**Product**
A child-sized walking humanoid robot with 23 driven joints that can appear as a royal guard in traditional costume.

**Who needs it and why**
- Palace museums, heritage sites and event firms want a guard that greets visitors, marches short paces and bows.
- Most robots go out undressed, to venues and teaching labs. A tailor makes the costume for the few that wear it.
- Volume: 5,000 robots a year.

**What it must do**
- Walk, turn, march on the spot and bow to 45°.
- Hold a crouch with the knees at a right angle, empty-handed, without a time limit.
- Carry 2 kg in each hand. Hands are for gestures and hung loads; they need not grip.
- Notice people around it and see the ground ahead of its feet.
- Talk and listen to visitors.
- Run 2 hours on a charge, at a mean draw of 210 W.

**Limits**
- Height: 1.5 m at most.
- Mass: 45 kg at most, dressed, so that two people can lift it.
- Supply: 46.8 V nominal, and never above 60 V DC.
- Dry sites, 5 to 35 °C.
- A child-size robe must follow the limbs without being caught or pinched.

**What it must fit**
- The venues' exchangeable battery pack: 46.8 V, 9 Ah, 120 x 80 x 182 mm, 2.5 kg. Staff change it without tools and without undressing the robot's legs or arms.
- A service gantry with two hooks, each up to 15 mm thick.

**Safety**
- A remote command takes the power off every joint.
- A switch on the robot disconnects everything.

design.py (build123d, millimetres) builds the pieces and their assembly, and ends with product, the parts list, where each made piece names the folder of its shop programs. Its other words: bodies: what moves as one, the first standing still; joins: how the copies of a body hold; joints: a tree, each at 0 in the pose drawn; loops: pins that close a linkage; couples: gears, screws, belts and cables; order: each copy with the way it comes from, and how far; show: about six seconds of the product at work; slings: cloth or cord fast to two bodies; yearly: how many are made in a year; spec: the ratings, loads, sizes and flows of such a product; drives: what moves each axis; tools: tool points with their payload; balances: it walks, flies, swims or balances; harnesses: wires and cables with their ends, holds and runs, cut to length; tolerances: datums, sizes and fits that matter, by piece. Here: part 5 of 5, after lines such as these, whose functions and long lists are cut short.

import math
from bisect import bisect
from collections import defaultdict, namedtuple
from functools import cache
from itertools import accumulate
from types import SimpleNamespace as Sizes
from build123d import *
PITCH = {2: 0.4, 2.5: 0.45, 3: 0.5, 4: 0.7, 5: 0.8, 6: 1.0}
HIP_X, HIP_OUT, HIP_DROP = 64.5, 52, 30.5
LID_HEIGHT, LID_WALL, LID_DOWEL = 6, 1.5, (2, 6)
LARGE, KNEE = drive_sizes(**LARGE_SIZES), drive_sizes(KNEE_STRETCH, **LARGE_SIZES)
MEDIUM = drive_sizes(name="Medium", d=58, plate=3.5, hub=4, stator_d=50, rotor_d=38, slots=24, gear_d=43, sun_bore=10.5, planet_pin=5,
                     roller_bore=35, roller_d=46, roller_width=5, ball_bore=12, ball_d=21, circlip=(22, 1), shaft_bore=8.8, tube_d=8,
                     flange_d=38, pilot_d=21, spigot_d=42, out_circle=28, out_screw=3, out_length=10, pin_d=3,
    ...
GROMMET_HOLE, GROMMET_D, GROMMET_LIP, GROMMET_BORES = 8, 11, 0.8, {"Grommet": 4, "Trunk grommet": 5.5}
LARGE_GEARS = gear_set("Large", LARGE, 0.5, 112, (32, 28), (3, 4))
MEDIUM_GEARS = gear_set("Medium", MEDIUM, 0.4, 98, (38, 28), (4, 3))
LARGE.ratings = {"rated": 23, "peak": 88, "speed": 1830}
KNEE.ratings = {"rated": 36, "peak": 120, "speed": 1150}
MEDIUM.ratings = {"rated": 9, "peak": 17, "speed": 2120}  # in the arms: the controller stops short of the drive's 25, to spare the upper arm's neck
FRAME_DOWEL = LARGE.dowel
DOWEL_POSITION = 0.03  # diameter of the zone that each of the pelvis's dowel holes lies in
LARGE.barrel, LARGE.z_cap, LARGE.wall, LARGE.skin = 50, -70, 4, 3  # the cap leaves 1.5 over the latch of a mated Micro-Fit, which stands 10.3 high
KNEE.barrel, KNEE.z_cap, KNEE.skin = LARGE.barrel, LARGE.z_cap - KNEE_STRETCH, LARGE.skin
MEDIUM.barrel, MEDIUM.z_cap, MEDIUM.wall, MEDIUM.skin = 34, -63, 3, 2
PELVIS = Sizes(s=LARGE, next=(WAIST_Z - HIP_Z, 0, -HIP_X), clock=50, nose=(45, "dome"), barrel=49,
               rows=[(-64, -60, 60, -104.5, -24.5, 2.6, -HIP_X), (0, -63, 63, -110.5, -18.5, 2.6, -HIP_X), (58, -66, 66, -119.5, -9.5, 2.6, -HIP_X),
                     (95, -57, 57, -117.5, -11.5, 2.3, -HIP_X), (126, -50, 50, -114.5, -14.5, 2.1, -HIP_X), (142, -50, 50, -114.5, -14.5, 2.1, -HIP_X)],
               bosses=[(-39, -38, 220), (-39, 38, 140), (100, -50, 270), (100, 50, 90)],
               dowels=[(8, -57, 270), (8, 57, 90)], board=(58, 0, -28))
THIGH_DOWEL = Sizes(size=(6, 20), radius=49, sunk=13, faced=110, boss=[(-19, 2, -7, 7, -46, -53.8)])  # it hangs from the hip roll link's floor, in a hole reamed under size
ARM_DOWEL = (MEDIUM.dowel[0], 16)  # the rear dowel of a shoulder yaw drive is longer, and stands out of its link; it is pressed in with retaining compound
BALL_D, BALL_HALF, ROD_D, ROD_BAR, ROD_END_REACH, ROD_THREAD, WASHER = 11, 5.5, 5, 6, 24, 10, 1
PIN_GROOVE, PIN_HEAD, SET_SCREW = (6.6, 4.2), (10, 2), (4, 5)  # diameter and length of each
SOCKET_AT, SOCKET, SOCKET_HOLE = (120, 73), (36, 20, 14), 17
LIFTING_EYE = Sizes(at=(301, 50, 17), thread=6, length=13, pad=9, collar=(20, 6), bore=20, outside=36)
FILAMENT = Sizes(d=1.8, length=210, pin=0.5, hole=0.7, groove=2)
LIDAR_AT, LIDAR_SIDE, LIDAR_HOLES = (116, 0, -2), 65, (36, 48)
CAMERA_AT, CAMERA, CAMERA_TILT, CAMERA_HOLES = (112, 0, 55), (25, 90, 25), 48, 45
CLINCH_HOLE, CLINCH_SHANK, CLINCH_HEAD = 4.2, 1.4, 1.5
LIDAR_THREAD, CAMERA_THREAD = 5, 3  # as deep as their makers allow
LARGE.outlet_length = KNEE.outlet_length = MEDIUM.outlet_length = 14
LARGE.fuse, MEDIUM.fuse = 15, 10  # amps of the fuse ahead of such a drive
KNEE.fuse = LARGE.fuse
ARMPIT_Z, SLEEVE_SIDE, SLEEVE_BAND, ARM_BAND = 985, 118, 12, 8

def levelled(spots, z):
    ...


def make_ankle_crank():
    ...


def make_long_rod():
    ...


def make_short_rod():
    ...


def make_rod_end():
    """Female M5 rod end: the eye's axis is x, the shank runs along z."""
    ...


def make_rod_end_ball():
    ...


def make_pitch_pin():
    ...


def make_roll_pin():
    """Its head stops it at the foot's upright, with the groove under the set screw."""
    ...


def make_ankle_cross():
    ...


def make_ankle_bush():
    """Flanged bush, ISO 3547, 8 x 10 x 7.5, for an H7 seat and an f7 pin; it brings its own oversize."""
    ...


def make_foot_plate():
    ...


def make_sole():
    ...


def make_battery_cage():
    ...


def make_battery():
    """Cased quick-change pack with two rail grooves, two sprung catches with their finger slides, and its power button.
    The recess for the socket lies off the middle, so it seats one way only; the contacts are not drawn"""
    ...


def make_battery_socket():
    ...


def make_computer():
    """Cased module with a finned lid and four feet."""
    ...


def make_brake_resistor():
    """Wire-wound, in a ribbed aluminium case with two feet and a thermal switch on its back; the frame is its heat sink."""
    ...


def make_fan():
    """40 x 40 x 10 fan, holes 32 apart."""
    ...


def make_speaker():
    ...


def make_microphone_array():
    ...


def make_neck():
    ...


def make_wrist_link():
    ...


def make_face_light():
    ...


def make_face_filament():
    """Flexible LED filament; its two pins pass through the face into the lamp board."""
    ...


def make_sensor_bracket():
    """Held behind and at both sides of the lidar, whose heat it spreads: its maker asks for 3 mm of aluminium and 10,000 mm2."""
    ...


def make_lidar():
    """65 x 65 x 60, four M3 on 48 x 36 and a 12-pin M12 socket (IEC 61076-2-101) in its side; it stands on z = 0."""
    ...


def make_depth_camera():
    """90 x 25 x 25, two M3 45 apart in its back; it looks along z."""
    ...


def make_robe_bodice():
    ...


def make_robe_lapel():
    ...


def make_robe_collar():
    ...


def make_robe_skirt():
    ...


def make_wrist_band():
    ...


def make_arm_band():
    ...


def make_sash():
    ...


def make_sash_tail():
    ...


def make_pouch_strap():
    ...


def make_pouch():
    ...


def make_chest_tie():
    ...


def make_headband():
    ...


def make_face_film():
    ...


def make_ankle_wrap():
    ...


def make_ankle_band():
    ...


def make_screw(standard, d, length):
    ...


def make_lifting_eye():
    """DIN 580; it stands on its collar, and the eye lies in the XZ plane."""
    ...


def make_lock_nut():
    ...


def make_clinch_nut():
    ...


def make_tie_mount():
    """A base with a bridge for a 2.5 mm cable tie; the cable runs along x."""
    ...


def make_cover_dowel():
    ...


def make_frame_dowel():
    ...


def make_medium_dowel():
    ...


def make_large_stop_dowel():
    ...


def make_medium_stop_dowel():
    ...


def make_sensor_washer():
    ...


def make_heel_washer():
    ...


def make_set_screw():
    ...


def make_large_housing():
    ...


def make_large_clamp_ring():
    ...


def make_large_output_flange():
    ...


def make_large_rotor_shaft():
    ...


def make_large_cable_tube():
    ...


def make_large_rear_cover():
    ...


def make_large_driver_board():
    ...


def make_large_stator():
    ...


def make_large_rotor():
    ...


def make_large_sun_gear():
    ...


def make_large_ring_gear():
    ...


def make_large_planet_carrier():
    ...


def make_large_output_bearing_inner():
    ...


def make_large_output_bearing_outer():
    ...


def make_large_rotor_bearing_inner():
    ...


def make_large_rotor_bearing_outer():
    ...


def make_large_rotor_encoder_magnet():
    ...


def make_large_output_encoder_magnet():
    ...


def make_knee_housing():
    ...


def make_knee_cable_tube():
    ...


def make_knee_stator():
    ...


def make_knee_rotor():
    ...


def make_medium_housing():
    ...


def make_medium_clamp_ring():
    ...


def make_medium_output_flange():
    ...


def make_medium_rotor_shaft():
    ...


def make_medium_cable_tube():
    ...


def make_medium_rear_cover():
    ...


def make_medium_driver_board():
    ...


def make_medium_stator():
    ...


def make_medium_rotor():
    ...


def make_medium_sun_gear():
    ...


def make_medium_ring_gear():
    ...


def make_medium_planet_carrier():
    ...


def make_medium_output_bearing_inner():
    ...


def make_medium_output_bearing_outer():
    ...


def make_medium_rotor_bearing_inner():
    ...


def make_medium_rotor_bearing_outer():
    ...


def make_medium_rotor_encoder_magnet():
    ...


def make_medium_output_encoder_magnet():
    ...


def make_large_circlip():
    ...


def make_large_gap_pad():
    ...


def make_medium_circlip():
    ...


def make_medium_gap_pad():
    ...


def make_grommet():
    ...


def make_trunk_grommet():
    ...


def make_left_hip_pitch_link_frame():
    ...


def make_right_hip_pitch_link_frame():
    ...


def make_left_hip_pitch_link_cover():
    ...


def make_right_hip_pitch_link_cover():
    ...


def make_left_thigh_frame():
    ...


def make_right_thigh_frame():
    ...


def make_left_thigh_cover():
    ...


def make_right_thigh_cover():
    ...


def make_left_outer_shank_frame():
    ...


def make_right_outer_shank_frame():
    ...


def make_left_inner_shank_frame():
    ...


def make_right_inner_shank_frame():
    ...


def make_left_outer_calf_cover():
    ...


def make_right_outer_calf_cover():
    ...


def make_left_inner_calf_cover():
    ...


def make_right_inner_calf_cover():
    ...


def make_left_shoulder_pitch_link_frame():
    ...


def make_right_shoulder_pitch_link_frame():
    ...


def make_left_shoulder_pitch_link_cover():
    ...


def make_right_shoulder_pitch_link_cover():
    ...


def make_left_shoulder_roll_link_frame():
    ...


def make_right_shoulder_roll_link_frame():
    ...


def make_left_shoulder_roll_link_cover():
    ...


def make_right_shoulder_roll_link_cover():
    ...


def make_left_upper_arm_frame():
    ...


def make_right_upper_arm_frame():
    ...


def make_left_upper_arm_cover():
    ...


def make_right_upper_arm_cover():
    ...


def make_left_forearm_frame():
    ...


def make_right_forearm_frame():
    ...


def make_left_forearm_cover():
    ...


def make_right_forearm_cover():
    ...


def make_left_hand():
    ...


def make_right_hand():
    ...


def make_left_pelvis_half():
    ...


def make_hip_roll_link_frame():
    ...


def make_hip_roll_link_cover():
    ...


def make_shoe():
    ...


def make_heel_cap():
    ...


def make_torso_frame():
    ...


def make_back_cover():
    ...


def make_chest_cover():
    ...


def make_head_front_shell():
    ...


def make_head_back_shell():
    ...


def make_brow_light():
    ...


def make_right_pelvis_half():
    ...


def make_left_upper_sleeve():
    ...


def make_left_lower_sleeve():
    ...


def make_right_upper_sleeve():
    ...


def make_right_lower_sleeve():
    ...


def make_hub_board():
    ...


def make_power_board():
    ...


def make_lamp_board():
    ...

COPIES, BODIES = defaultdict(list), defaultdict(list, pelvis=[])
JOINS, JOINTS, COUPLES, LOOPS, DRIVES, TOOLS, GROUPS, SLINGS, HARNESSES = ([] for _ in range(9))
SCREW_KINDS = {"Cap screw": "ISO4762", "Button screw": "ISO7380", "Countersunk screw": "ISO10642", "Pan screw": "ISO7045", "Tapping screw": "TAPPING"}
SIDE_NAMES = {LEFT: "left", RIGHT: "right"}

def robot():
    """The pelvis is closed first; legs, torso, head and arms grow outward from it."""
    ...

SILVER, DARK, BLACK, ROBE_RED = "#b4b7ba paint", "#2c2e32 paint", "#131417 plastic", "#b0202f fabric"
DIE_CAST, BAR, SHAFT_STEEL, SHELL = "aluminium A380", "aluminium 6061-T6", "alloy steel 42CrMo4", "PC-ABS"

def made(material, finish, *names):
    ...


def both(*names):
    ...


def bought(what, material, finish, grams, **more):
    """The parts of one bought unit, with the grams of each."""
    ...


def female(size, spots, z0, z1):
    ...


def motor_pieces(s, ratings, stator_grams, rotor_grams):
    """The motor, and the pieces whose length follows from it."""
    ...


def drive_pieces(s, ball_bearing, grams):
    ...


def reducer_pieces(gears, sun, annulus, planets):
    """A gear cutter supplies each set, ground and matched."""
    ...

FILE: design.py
def bill_of_materials():
    return {
        **motor_pieces(LARGE, "48 V 800 W, 1.1 N m rated, 4.5 N m peak, 7000 rpm", 230, 135),
        **motor_pieces(KNEE, "48 V 800 W, 1.7 N m rated, 7 N m peak, 4500 rpm", 370, 180),
        **motor_pieces(MEDIUM, "48 V 360 W, 0.6 N m rated, 1.8 N m peak, 5800 rpm", 107, 65),
        **drive_pieces(LARGE, "BEARING 6802",
                       {"output bearing inner": 40, "output bearing outer": 45, "rotor encoder magnet": 12,
                        "output encoder magnet": 4, "circlip": 1.4, "gap pad": 0.9}),
        **drive_pieces(MEDIUM, "BEARING 6801",
                       {"output bearing inner": 12, "output bearing outer": 14, "rotor encoder magnet": 7,
                        "output encoder magnet": 1.8, "circlip": 1, "gap pad": 0.4}),
        **reducer_pieces(LARGE_GEARS, 2, 60, 185), **reducer_pieces(MEDIUM_GEARS, 2.5, 27, 72),
        **{name: {"bought": f"grommet for a hole of {GROMMET_HOLE}, bore {bore}", "material": "rubber NBR", "finish": "black rubber", "grams": 0.2}
           for name, bore in GROMMET_BORES.items()},
        **made(DIE_CAST, DARK, *both("pelvis half", "hip pitch link frame", "hip pitch link cover")),
        **made(DIE_CAST, SILVER, "Torso frame", "Hip roll link frame", "Hip roll link cover",
               *both("thigh frame", "thigh cover", "outer shank frame", "inner shank frame", "shoulder pitch link frame",
                     "shoulder roll link frame", "upper arm frame", "forearm frame")),
        **made(DIE_CAST, "#131417 paint", "Foot plate"),
        **made(SHELL, "#b4b7ba plastic", "Chest cover", "Back cover",
               *both("shoulder pitch link cover", "shoulder roll link cover", "upper arm cover", "forearm cover")),
        **made(SHELL, "#8f9294 plastic", *both("outer calf cover", "inner calf cover")),
        **made(SHELL, BLACK, "Shoe", "Heel cap", "Head front shell", "Head back shell"),
        **made("PC", "#35c8ff plastic", "Face light", "Brow light"),
        **made("rubber", "black rubber", "Sole", *both("hand")),
        **made(BAR, "#16171a paint", "Neck", "Wrist link"),
        **made("aluminium 5052-H32", "aluminium", "Battery cage", "Sensor bracket"),
        **made("steel C45", "blackened steel", "Ankle crank"), **made(SHAFT_STEEL, "blackened steel", "Ankle cross"),
        **made("stainless steel 304", "stainless steel", "Long rod", "Short rod"),
        **made("FR4", "green", "Hub board", "Power board"), **made("FR4", "black", "Lamp board"),
        **bought("rod end M5 female, high misalignment", "steel", "steel", {"Rod end": 8},
                 threads=female(5, [(0, 0)], ROD_END_REACH, ROD_END_REACH - ROD_THREAD - 1)),
        **bought("rod end M5 female, high misalignment", "steel", "steel", {"Rod end ball": 4}),
        **bought("flanged plain bush 8 x 10 x 7.5, PTFE-lined bronze", "phosphor bronze", "bronze", {"Ankle bush": 2.5}),
        **made("stainless steel 420", "stainless steel", "Pitch pin", "Roll pin"), "Set screw": {"bought": "ISO4026 M{}x{}".format(*SET_SCREW)},
        "Cover dowel": {"bought": "ISO2338 {}x{}".format(*LID_DOWEL)}, "Frame dowel": {"bought": "ISO2338 {}x{}".format(*FRAME_DOWEL)},
        "Medium dowel": {"bought": "ISO2338 {}x{}".format(*MEDIUM.dowel)},
        **bought("hardened dowel pin ISO 8734, {} m6 x {}".format(*THIGH_DOWEL.size), "steel", "steel", {"Large stop dowel": 4.4}),
        **bought("hardened dowel pin ISO 8734, {} m6 x {}".format(*ARM_DOWEL), "steel", "steel", {"Medium stop dowel": 0.9}),
        **bought("self-adhesive cable tie mount 10 x 10", "PA66", BLACK, {"Tie mount": 0.2}),
        "Lock nut": {"bought": "ISO4035 M5"}, "Heel washer": {"bought": "ISO7089 M5"}, "Sensor washer": {"bought": "ISO7089 M3"},
        **bought("self-clinching nut S-M3-2", "steel", "zinc steel", {"Clinch nut": 0.4}, threads=female(3, [(0, 0)], -CLINCH_SHANK, CLINCH_HEAD)),
        **bought("lithium-ion battery pack 13S 46.8 V 9 Ah with protection board, thermistor, SMBus gauge and power switch", SHELL, "#2c2e32 plastic", {"Battery": 2500}),
        **bought("blind-mate battery socket 60 V 40 A with two data contacts and leads", "PA6-GF30", BLACK, {"Battery socket": 18},
                 threads=female(3, [(k * (SOCKET[0] / 2 - 4), 0) for k in (1, -1)], 0, -8)),
        **bought("braking resistor 4.7 ohm 25 W in an aluminium case, with leads and a thermal switch that opens at 100 C", "aluminium", "brass", {"Brake resistor": 16}),
        **bought("lifting eye bolt DIN 580 M6, 75 kg", "steel", "zinc steel", {"Lifting eye": 45},
                 threads=[{"male": True, "d": LIFTING_EYE.thread, "pitch": PITCH[LIFTING_EYE.thread], "from": [0, 0, 0], "to": [0, 0, -LIFTING_EYE.length]}]),
        **bought("eight-core computer module with Wi-Fi and Bluetooth, 12 V 20 W", "aluminium", "black", {"Computer": 160}),
        **bought(f"flexible LED filament {FILAMENT.length} mm, blue, 3 V 0.3 W", "silicone", "#35c8ff plastic", {"Face filament": 1}),
        **bought("fan 40 x 40 x 10, 12 V 1 W", "PBT-GF30", BLACK, {"Fan": 15}),
        **bought("speaker 40 x 40, 4 ohm 5 W", "steel", "black", {"Speaker": 35}),
        **bought("four-microphone array, USB, 5 V", "ABS", BLACK, {"Microphone array": 12}),
        **bought("lidar Livox Mid-360, 12 V 6.5 W", "aluminium", "#1c2430 plastic", {"Lidar": 265},
                 threads=female(3, [tuple(spot.position)[:2] for spot in GridLocations(*LIDAR_HOLES, 2, 2)], 0, LIDAR_THREAD)),
        **bought("depth camera RealSense D435, USB, 5 V", "aluminium", "#2c2e32 paint", {"Depth camera": 72},
                 threads=female(3, [(0, k * CAMERA_HOLES / 2) for k in (1, -1)], -CAMERA[2] / 2, CAMERA_THREAD - CAMERA[2] / 2)),
        **bought("guard's robe (cheollik), child's size", "fabric", ROBE_RED,
                 {"Robe bodice": 70, "Robe lapel": 15, "Robe skirt": 260, "Chest tie": 8,
                  **dict.fromkeys(both("upper sleeve"), 20), **dict.fromkeys(both("lower sleeve"), 40)}),
        **bought(f"elastic band {SLEEVE_BAND} mm", "fabric", ROBE_RED, {"Wrist band": 2}), **bought(f"elastic band {ARM_BAND} mm", "fabric", ROBE_RED, {"Arm band": 2}),
        **bought("white collar strip (dongjeong)", "fabric", "#e4e4e8 fabric", {"Robe collar": 6}),
        **bought("brocade waist band (sash) with tail", "fabric", "#1230a8 fabric", {"Sash": 30, "Sash tail": 25}),
        **bought("drawstring pouch on a strap", "fabric", "#b88a2c fabric", {"Pouch": 12, "Pouch strap": 4}),
        **bought("cloth head band", "fabric", "#6a1f2e fabric", {"Headband": 20}),
        **bought("clear protective film", "PET", "clear", {"Face film": 3}),
        **bought("protective foam band", "foam", "#c4c4c2 fabric", {"Ankle wrap": 4}),
        **bought("hook-and-loop strap 13 mm", "fabric", "#131417 fabric", {"Ankle band": 3}),
        **{name: {"bought": f"{SCREW_KINDS[kind]} {size}"} for name in COPIES for kind, _, size in [name.rpartition(" ")] if kind in SCREW_KINDS},
    }


def marching(lifted, standing, turn):
    swing = {"hip pitch": -10, "hip roll": -5, "hip yaw": -8, "knee": 55, "ankle pitch": -35, "ankle roll": 8, "shoulder pitch": 18, "shoulder roll": 6}
    stance = {"hip pitch": 9, "hip roll": -1, "hip yaw": 10, "knee": 1, "ankle pitch": -10, "ankle roll": -5, "shoulder pitch": -20, "shoulder roll": 6, "elbow": -25}
    return {"waist yaw": turn, **{f"{side} {name}": angle for side, pose in ((lifted, swing), (standing, stance)) for name, angle in pose.items()}}


def show():
    attention = {drive["joint"]: 0 for drive in DRIVES}
    greeting = lambda wrist: {f"{side} {name}": angle for side in SIDE_NAMES.values() for name, angle in
                              (("shoulder pitch", -17), ("shoulder roll", 12), ("shoulder yaw", -14), ("elbow", -45), ("wrist roll", wrist))}
    return [{"light": True, "seconds": 0.5}, {"move": marching("left", "right", -12), "seconds": 1}, {"move": attention, "seconds": 0.7},
            {"move": marching("right", "left", 12), "seconds": 1}, {"move": {**attention, **greeting(-70)}, "seconds": 1.2},
            {"move": greeting(60), "seconds": 1}, {"move": attention, "seconds": 1}]


def copies(name, piece):
    return [place * piece for place in COPIES[name]]


ORDER = robot()

if __name__ == "__main__":
    assembly = Compound(children=[
        *copies("Robe bodice", make_robe_bodice()),  # Robe bodice
        *copies("Robe lapel", make_robe_lapel()),  # Robe lapel
        *copies("Robe collar", make_robe_collar()),  # Robe collar
        *copies("Chest tie", make_chest_tie()),  # Chest tie
        *copies("Robe skirt", make_robe_skirt()),  # Robe skirt
        *copies("Left upper sleeve", make_left_upper_sleeve()),  # Left upper sleeve
        *copies("Left lower sleeve", make_left_lower_sleeve()),  # Left lower sleeve
        *copies("Right upper sleeve", make_right_upper_sleeve()),  # Right upper sleeve
        *copies("Right lower sleeve", make_right_lower_sleeve()),  # Right lower sleeve
        *copies("Sash", make_sash()),  # Sash
        *copies("Sash tail", make_sash_tail()),  # Sash tail
        *copies("Pouch strap", make_pouch_strap()),  # Pouch strap
        *copies("Pouch", make_pouch()),  # Pouch
        *copies("Face film", make_face_film()),  # Face film
        *copies("Headband", make_headband()),  # Headband
        *copies("Ankle wrap", make_ankle_wrap()),  # Ankle wrap
        *copies("Ankle band", make_ankle_band()),  # Ankle band
        *copies("Left pelvis half", make_left_pelvis_half()),  # Left pelvis half
        *copies("Large rear cover", make_large_rear_cover()),  # Large rear cover
        *copies("Large driver board", make_large_driver_board()),  # Large driver board
        *copies("Large housing", make_large_housing()),  # Large housing
        *copies("Large rotor bearing outer", make_large_rotor_bearing_outer()),  # Large rotor bearing outer

        *copies("Large rotor bearing inner", make_large_rotor_bearing_inner()),  # Large rotor bearing inner
        *copies("Large rotor shaft", make_large_rotor_shaft()),  # Large rotor shaft
        *copies("Large sun gear", make_large_sun_gear()),  # Large sun gear
        *copies("Large stator", make_large_stator()),  # Large stator
        *copies("Large rotor", make_large_rotor()),  # Large rotor
        *copies("Large rotor encoder magnet", make_large_rotor_encoder_magnet()),  # Large rotor encoder magnet
        *copies("Large ring gear", make_large_ring_gear()),  # Large ring gear
        *copies("Large planet carrier", make_large_planet_carrier()),  # Large planet carrier
        *copies("Large output bearing outer", make_large_output_bearing_outer()),  # Large output bearing outer
        *copies("Large output bearing inner", make_large_output_bearing_inner()),  # Large output bearing inner
        *copies("Large output flange", make_large_output_flange()),  # Large output flange
        *copies("Large cable tube", make_large_cable_tube()),  # Large cable tube
        *copies("Large output encoder magnet", make_large_output_encoder_magnet()),  # Large output encoder magnet
        *copies("Large clamp ring", make_large_clamp_ring()),  # Large clamp ring
        *copies("Large circlip", make_large_circlip()),  # Large circlip
        *copies("Large gap pad", make_large_gap_pad()),  # Large gap pad
        *copies("Grommet", make_grommet()),  # Grommet
        *copies("Trunk grommet", make_trunk_grommet()),  # Trunk grommet
        *copies("Cover dowel", make_cover_dowel()),  # Cover dowel
        *copies("Frame dowel", make_frame_dowel()),  # Frame dowel
        *copies("Medium dowel", make_medium_dowel()),  # Medium dowel
        *copies("Large stop dowel", make_large_stop_dowel()),  # Large stop dowel
        *copies("Medium stop dowel", make_medium_stop_dowel()),  # Medium stop dowel
        *copies("Hub board", make_hub_board()),  # Hub board
        *copies("Right pelvis half", make_right_pelvis_half()),  # Right pelvis half
        *copies("Left hip pitch link frame", make_left_hip_pitch_link_frame()),  # Left hip pitch link frame
        *copies("Tie mount", make_tie_mount()),  # Tie mount
        *copies("Hip roll link frame", make_hip_roll_link_frame()),  # Hip roll link frame
        *copies("Left hip pitch link cover", make_left_hip_pitch_link_cover()),  # Left hip pitch link cover
        *copies("Left thigh frame", make_left_thigh_frame()),  # Left thigh frame
        *copies("Knee housing", make_knee_housing()),  # Knee housing
        *copies("Knee stator", make_knee_stator()),  # Knee stator
        *copies("Knee rotor", make_knee_rotor()),  # Knee rotor
        *copies("Knee cable tube", make_knee_cable_tube()),  # Knee cable tube
        *copies("Hip roll link cover", make_hip_roll_link_cover()),  # Hip roll link cover
        *copies("Left outer shank frame", make_left_outer_shank_frame()),  # Left outer shank frame
        *copies("Medium rear cover", make_medium_rear_cover()),  # Medium rear cover
        *copies("Medium driver board", make_medium_driver_board()),  # Medium driver board
        *copies("Medium housing", make_medium_housing()),  # Medium housing
        *copies("Medium rotor bearing outer", make_medium_rotor_bearing_outer()),  # Medium rotor bearing outer
        *copies("Medium rotor bearing inner", make_medium_rotor_bearing_inner()),  # Medium rotor bearing inner
        *copies("Medium rotor shaft", make_medium_rotor_shaft()),  # Medium rotor shaft
        *copies("Medium sun gear", make_medium_sun_gear()),  # Medium sun gear
        *copies("Medium stator", make_medium_stator()),  # Medium stator
        *copies("Medium rotor", make_medium_rotor()),  # Medium rotor
        *copies("Medium rotor encoder magnet", make_medium_rotor_encoder_magnet()),  # Medium rotor encoder magnet
        *copies("Medium ring gear", make_medium_ring_gear()),  # Medium ring gear
        *copies("Medium planet carrier", make_medium_planet_carrier()),  # Medium planet carrier
        *copies("Medium output bearing outer", make_medium_output_bearing_outer()),  # Medium output bearing outer
        *copies("Medium output bearing inner", make_medium_output_bearing_inner()),  # Medium output bearing inner
        *copies("Medium output flange", make_medium_output_flange()),  # Medium output flange
        *copies("Medium cable tube", make_medium_cable_tube()),  # Medium cable tube
        *copies("Medium output encoder magnet", make_medium_output_encoder_magnet()),  # Medium output encoder magnet
        *copies("Medium clamp ring", make_medium_clamp_ring()),  # Medium clamp ring
        *copies("Medium circlip", make_medium_circlip()),  # Medium circlip
        *copies("Medium gap pad", make_medium_gap_pad()),  # Medium gap pad
        *copies("Ankle bush", make_ankle_bush()),  # Ankle bush
        *copies("Ankle cross", make_ankle_cross()),  # Ankle cross
        *copies("Pitch pin", make_pitch_pin()),  # Pitch pin
        *copies("Left inner shank frame", make_left_inner_shank_frame()),  # Left inner shank frame
        *copies("Ankle crank", make_ankle_crank()),  # Ankle crank
        *copies("Foot plate", make_foot_plate()),  # Foot plate
        *copies("Roll pin", make_roll_pin()),  # Roll pin
        *copies("Set screw", make_set_screw()),  # Set screw
        *copies("Long rod", make_long_rod()),  # Long rod
        *copies("Lock nut", make_lock_nut()),  # Lock nut
        *copies("Rod end", make_rod_end()),  # Rod end
        *copies("Rod end ball", make_rod_end_ball()),  # Rod end ball
        *copies("Heel washer", make_heel_washer()),  # Heel washer
        *copies("Sensor washer", make_sensor_washer()),  # Sensor washer
        *copies("Short rod", make_short_rod()),  # Short rod
        *copies("Shoe", make_shoe()),  # Shoe
        *copies("Heel cap", make_heel_cap()),  # Heel cap
        *copies("Sole", make_sole()),  # Sole
        *copies("Left outer calf cover", make_left_outer_calf_cover()),  # Left outer calf cover
        *copies("Left inner calf cover", make_left_inner_calf_cover()),  # Left inner calf cover
        *copies("Left thigh cover", make_left_thigh_cover()),  # Left thigh cover
        *copies("Right hip pitch link frame", make_right_hip_pitch_link_frame()),  # Right hip pitch link frame
        *copies("Right hip pitch link cover", make_right_hip_pitch_link_cover()),  # Right hip pitch link cover
        *copies("Right thigh frame", make_right_thigh_frame()),  # Right thigh frame
        *copies("Right outer shank frame", make_right_outer_shank_frame()),  # Right outer shank frame
        *copies("Right inner shank frame", make_right_inner_shank_frame()),  # Right inner shank frame
        *copies("Right outer calf cover", make_right_outer_calf_cover()),  # Right outer calf cover
        *copies("Right inner calf cover", make_right_inner_calf_cover()),  # Right inner calf cover
        *copies("Right thigh cover", make_right_thigh_cover()),  # Right thigh cover
        *copies("Torso frame", make_torso_frame()),  # Torso frame
        *copies("Computer", make_computer()),  # Computer
        *copies("Power board", make_power_board()),  # Power board
        *copies("Brake resistor", make_brake_resistor()),  # Brake resistor
        *copies("Lifting eye", make_lifting_eye()),  # Lifting eye
        *copies("Fan", make_fan()),  # Fan
        *copies("Speaker", make_speaker()),  # Speaker
        *copies("Microphone array", make_microphone_array()),  # Microphone array
        *copies("Battery cage", make_battery_cage()),  # Battery cage
        *copies("Battery socket", make_battery_socket()),  # Battery socket
        *copies("Neck", make_neck()),  # Neck
        *copies("Sensor bracket", make_sensor_bracket()),  # Sensor bracket
        *copies("Clinch nut", make_clinch_nut()),  # Clinch nut
        *copies("Depth camera", make_depth_camera()),  # Depth camera
        *copies("Lidar", make_lidar()),  # Lidar
        *copies("Head back shell", make_head_back_shell()),  # Head back shell
        *copies("Head front shell", make_head_front_shell()),  # Head front shell
        *copies("Face filament", make_face_filament()),  # Face filament
        *copies("Face light", make_face_light()),  # Face light
        *copies("Brow light", make_brow_light()),  # Brow light
        *copies("Lamp board", make_lamp_board()),  # Lamp board
        *copies("Chest cover", make_chest_cover()),  # Chest cover
        *copies("Back cover", make_back_cover()),  # Back cover
        *copies("Battery", make_battery()),  # Battery
        *copies("Left shoulder pitch link frame", make_left_shoulder_pitch_link_frame()),  # Left shoulder pitch link frame
        *copies("Left shoulder roll link frame", make_left_shoulder_roll_link_frame()),  # Left shoulder roll link frame
        *copies("Left shoulder pitch link cover", make_left_shoulder_pitch_link_cover()),  # Left shoulder pitch link cover
        *copies("Left upper arm frame", make_left_upper_arm_frame()),  # Left upper arm frame
        *copies("Left shoulder roll link cover", make_left_shoulder_roll_link_cover()),  # Left shoulder roll link cover
        *copies("Left forearm frame", make_left_forearm_frame()),  # Left forearm frame
        *copies("Left upper arm cover", make_left_upper_arm_cover()),  # Left upper arm cover
        *copies("Left forearm cover", make_left_forearm_cover()),  # Left forearm cover
        *copies("Wrist link", make_wrist_link()),  # Wrist link
        *copies("Left hand", make_left_hand()),  # Left hand
        *copies("Right shoulder pitch link frame", make_right_shoulder_pitch_link_frame()),  # Right shoulder pitch link frame
        *copies("Right shoulder roll link frame", make_right_shoulder_roll_link_frame()),  # Right shoulder roll link frame
        *copies("Right shoulder pitch link cover", make_right_shoulder_pitch_link_cover()),  # Right shoulder pitch link cover
        *copies("Right upper arm frame", make_right_upper_arm_frame()),  # Right upper arm frame
        *copies("Right shoulder roll link cover", make_right_shoulder_roll_link_cover()),  # Right shoulder roll link cover
        *copies("Right forearm frame", make_right_forearm_frame()),  # Right forearm frame
        *copies("Right upper arm cover", make_right_upper_arm_cover()),  # Right upper arm cover
        *copies("Right forearm cover", make_right_forearm_cover()),  # Right forearm cover
        *copies("Right hand", make_right_hand()),  # Right hand
        *copies("Arm band", make_arm_band()),  # Arm band
        *copies("Wrist band", make_wrist_band()),  # Wrist band
        *copies("Pan screw M2x5", make_screw("ISO7045", 2, 5)),  # Pan screw M2x5
        *copies("Countersunk screw M2x6", make_screw("ISO10642", 2, 6)),  # Countersunk screw M2x6
        *copies("Cap screw M3x8", make_screw("ISO4762", 3, 8)),  # Cap screw M3x8
        *copies("Cap screw M2x12", make_screw("ISO4762", 2, 12)),  # Cap screw M2x12
        *copies("Countersunk screw M4x14", make_screw("ISO10642", 4, 14)),  # Countersunk screw M4x14
        *copies("Button screw M3x6", make_screw("ISO7380", 3, 6)),  # Button screw M3x6
        *copies("Cap screw M4x12", make_screw("ISO4762", 4, 12)),  # Cap screw M4x12
        *copies("Cap screw M5x14", make_screw("ISO4762", 5, 14)),  # Cap screw M5x14
        *copies("Cap screw M5x16", make_screw("ISO4762", 5, 16)),  # Cap screw M5x16
        *copies("Cap screw M2x16", make_screw("ISO4762", 2, 16)),  # Cap screw M2x16
        *copies("Button screw M2.5x6", make_screw("ISO7380", 2.5, 6)),  # Button screw M2.5x6
        *copies("Countersunk screw M3x12", make_screw("ISO10642", 3, 12)),  # Countersunk screw M3x12
        *copies("Button screw M4x30", make_screw("ISO7380", 4, 30)),  # Button screw M4x30
        *copies("Cap screw M3x12", make_screw("ISO4762", 3, 12)),  # Cap screw M3x12
        *copies("Button screw M5x16", make_screw("ISO7380", 5, 16)),  # Button screw M5x16
        *copies("Button screw M5x20", make_screw("ISO7380", 5, 20)),  # Button screw M5x20
        *copies("Tapping screw 2.9x13", make_screw("TAPPING", 2.9, 13)),  # Tapping screw 2.9x13
        *copies("Button screw M3x8", make_screw("ISO7380", 3, 8)),  # Button screw M3x8
        *copies("Button screw M3x14", make_screw("ISO7380", 3, 14)),  # Button screw M3x14
        *copies("Cap screw M4x10", make_screw("ISO4762", 4, 10)),  # Cap screw M4x10
        *copies("Button screw M3x10", make_screw("ISO7380", 3, 10)),  # Button screw M3x10
        *copies("Cap screw M3x10", make_screw("ISO4762", 3, 10)),  # Cap screw M3x10
        *copies("Countersunk screw M3x45", make_screw("ISO10642", 3, 45)),  # Countersunk screw M3x45
    ])

def pelvis_tolerances():
    """Both dowel holes of a half are reamed in the set-up that faces and bores its hip drive's seat, which is their datum."""
    bore = LARGE.spigot_d / 2
    return {"datums": [[bore + 2, 0, LARGE.z_seat], [bore, 0, LARGE.z_seat + LARGE.plate / 2]],
            "features": [{"at": list(p), "size": "H7", "position": DOWEL_POSITION} for p in levelled(PELVIS.dowels, FRAME_DOWEL[1] / 4 - HIP_X)]}


product = {
    "name": "Humanoid robot, 23 joints, in a royal guard's costume",
    "yearly": 5000,  # robots; the costume is tailored for the few that wear it
    "pieces": bill_of_materials(),
    "bodies": BODIES,
    "joins": JOINS,
    "joints": JOINTS,
    "loops": LOOPS,
    "couples": COUPLES,
    "drives": DRIVES,
    "tools": TOOLS,
    "balances": True,
    "slings": SLINGS,
    # VBUS    46.8 V (54.6 at most), 30 A fuse: battery, battery leads, power board. The pack's button switches everything off.
    #         The power board measures volts and amps, and reads the pack's charge and temperature (battery data).
    # DRIVES  VBUS behind the power board's stop switch, which the remote control's stop command opens. There are no brakes; the driver boards then short the windings.
    #         Before that switch closes, a 4.7 ohm resistor charges the drives' capacitors to within 5 V of the pack; a short ends that in 10 ms.
    #         Above 56.5 V a chopper puts the drives' braking energy into the brake resistor (brake leads): 680 W, 600 J at a time.
    #         That branch has a 5 A time-lag fuse. The stop switch opens if the chopper sticks on, or the resistor passes 100 C (thermal switch leads).
    #         Bus 1: trunk, 30 A, to the hub board with the pelvis's inertial sensor, and on to the waist (10 A fuse, waist feed).
    # LEGS    from the hub board, 15 A fuse each, buses 4 and 5: hip feed, hip pitch, hip roll, hip yaw, knee, upper crank and lower crank drives,
    #         each by the cable of the joint before it.
    # ARMS    DRIVES, 10 A fuse each, buses 2 and 3: arm feed, shoulder pitch, roll and yaw, elbow and wrist roll drives, likewise.
    #         Each drive's board holds its motor's bridge, both encoder chips and the inputs for bus voltage and for the winding's and the bridge's
    #         thermistors, and makes its own 10 V, 5 V and 3.3 V. A medium drive has a 10 A fuse at its inlet.
    #         Each bridge has a clamp diode and 390 uF (medium 130; at 48 V, 250 and 70): the knee's peak ripples the rail by 1.4 V.
    #         Every bus is one line of twisted pair without branches, biased at its master, with 120 ohm at both ends; 1.2 Mbit/s serve a leg at 500 Hz.
    #         A TVS array guards the pair at every bus socket.
    #         Plugs and wires bear their fuse's amps without end; the time-lag fuses bear twice that for the tenths of a second of a push-off.
    #         The motors never all run at their ratings: the controller keeps their sum within the pack's 1.4 kW.
    # +12V    power board, 2.5 A, from VBUS by a 2 A fuse: fan (fan leads), computer (computer feed) and, through it, the lidar (lidar leads).
    # +5V     computer, 1 A: depth camera (camera cable), microphones (microphone leads), face lamps (lamp leads). It also drives the speaker.
    "harnesses": HARNESSES,
    "tolerances": {f"{hand} pelvis half": pelvis_tolerances() for hand in ("Left", "Right")},
    "order": ORDER,
    "show": show(),
    "spec": {"size": [None, None, 1320], "grams": 35600, "volts": 46.8, "watts": 210, "run_hours": 2},
}
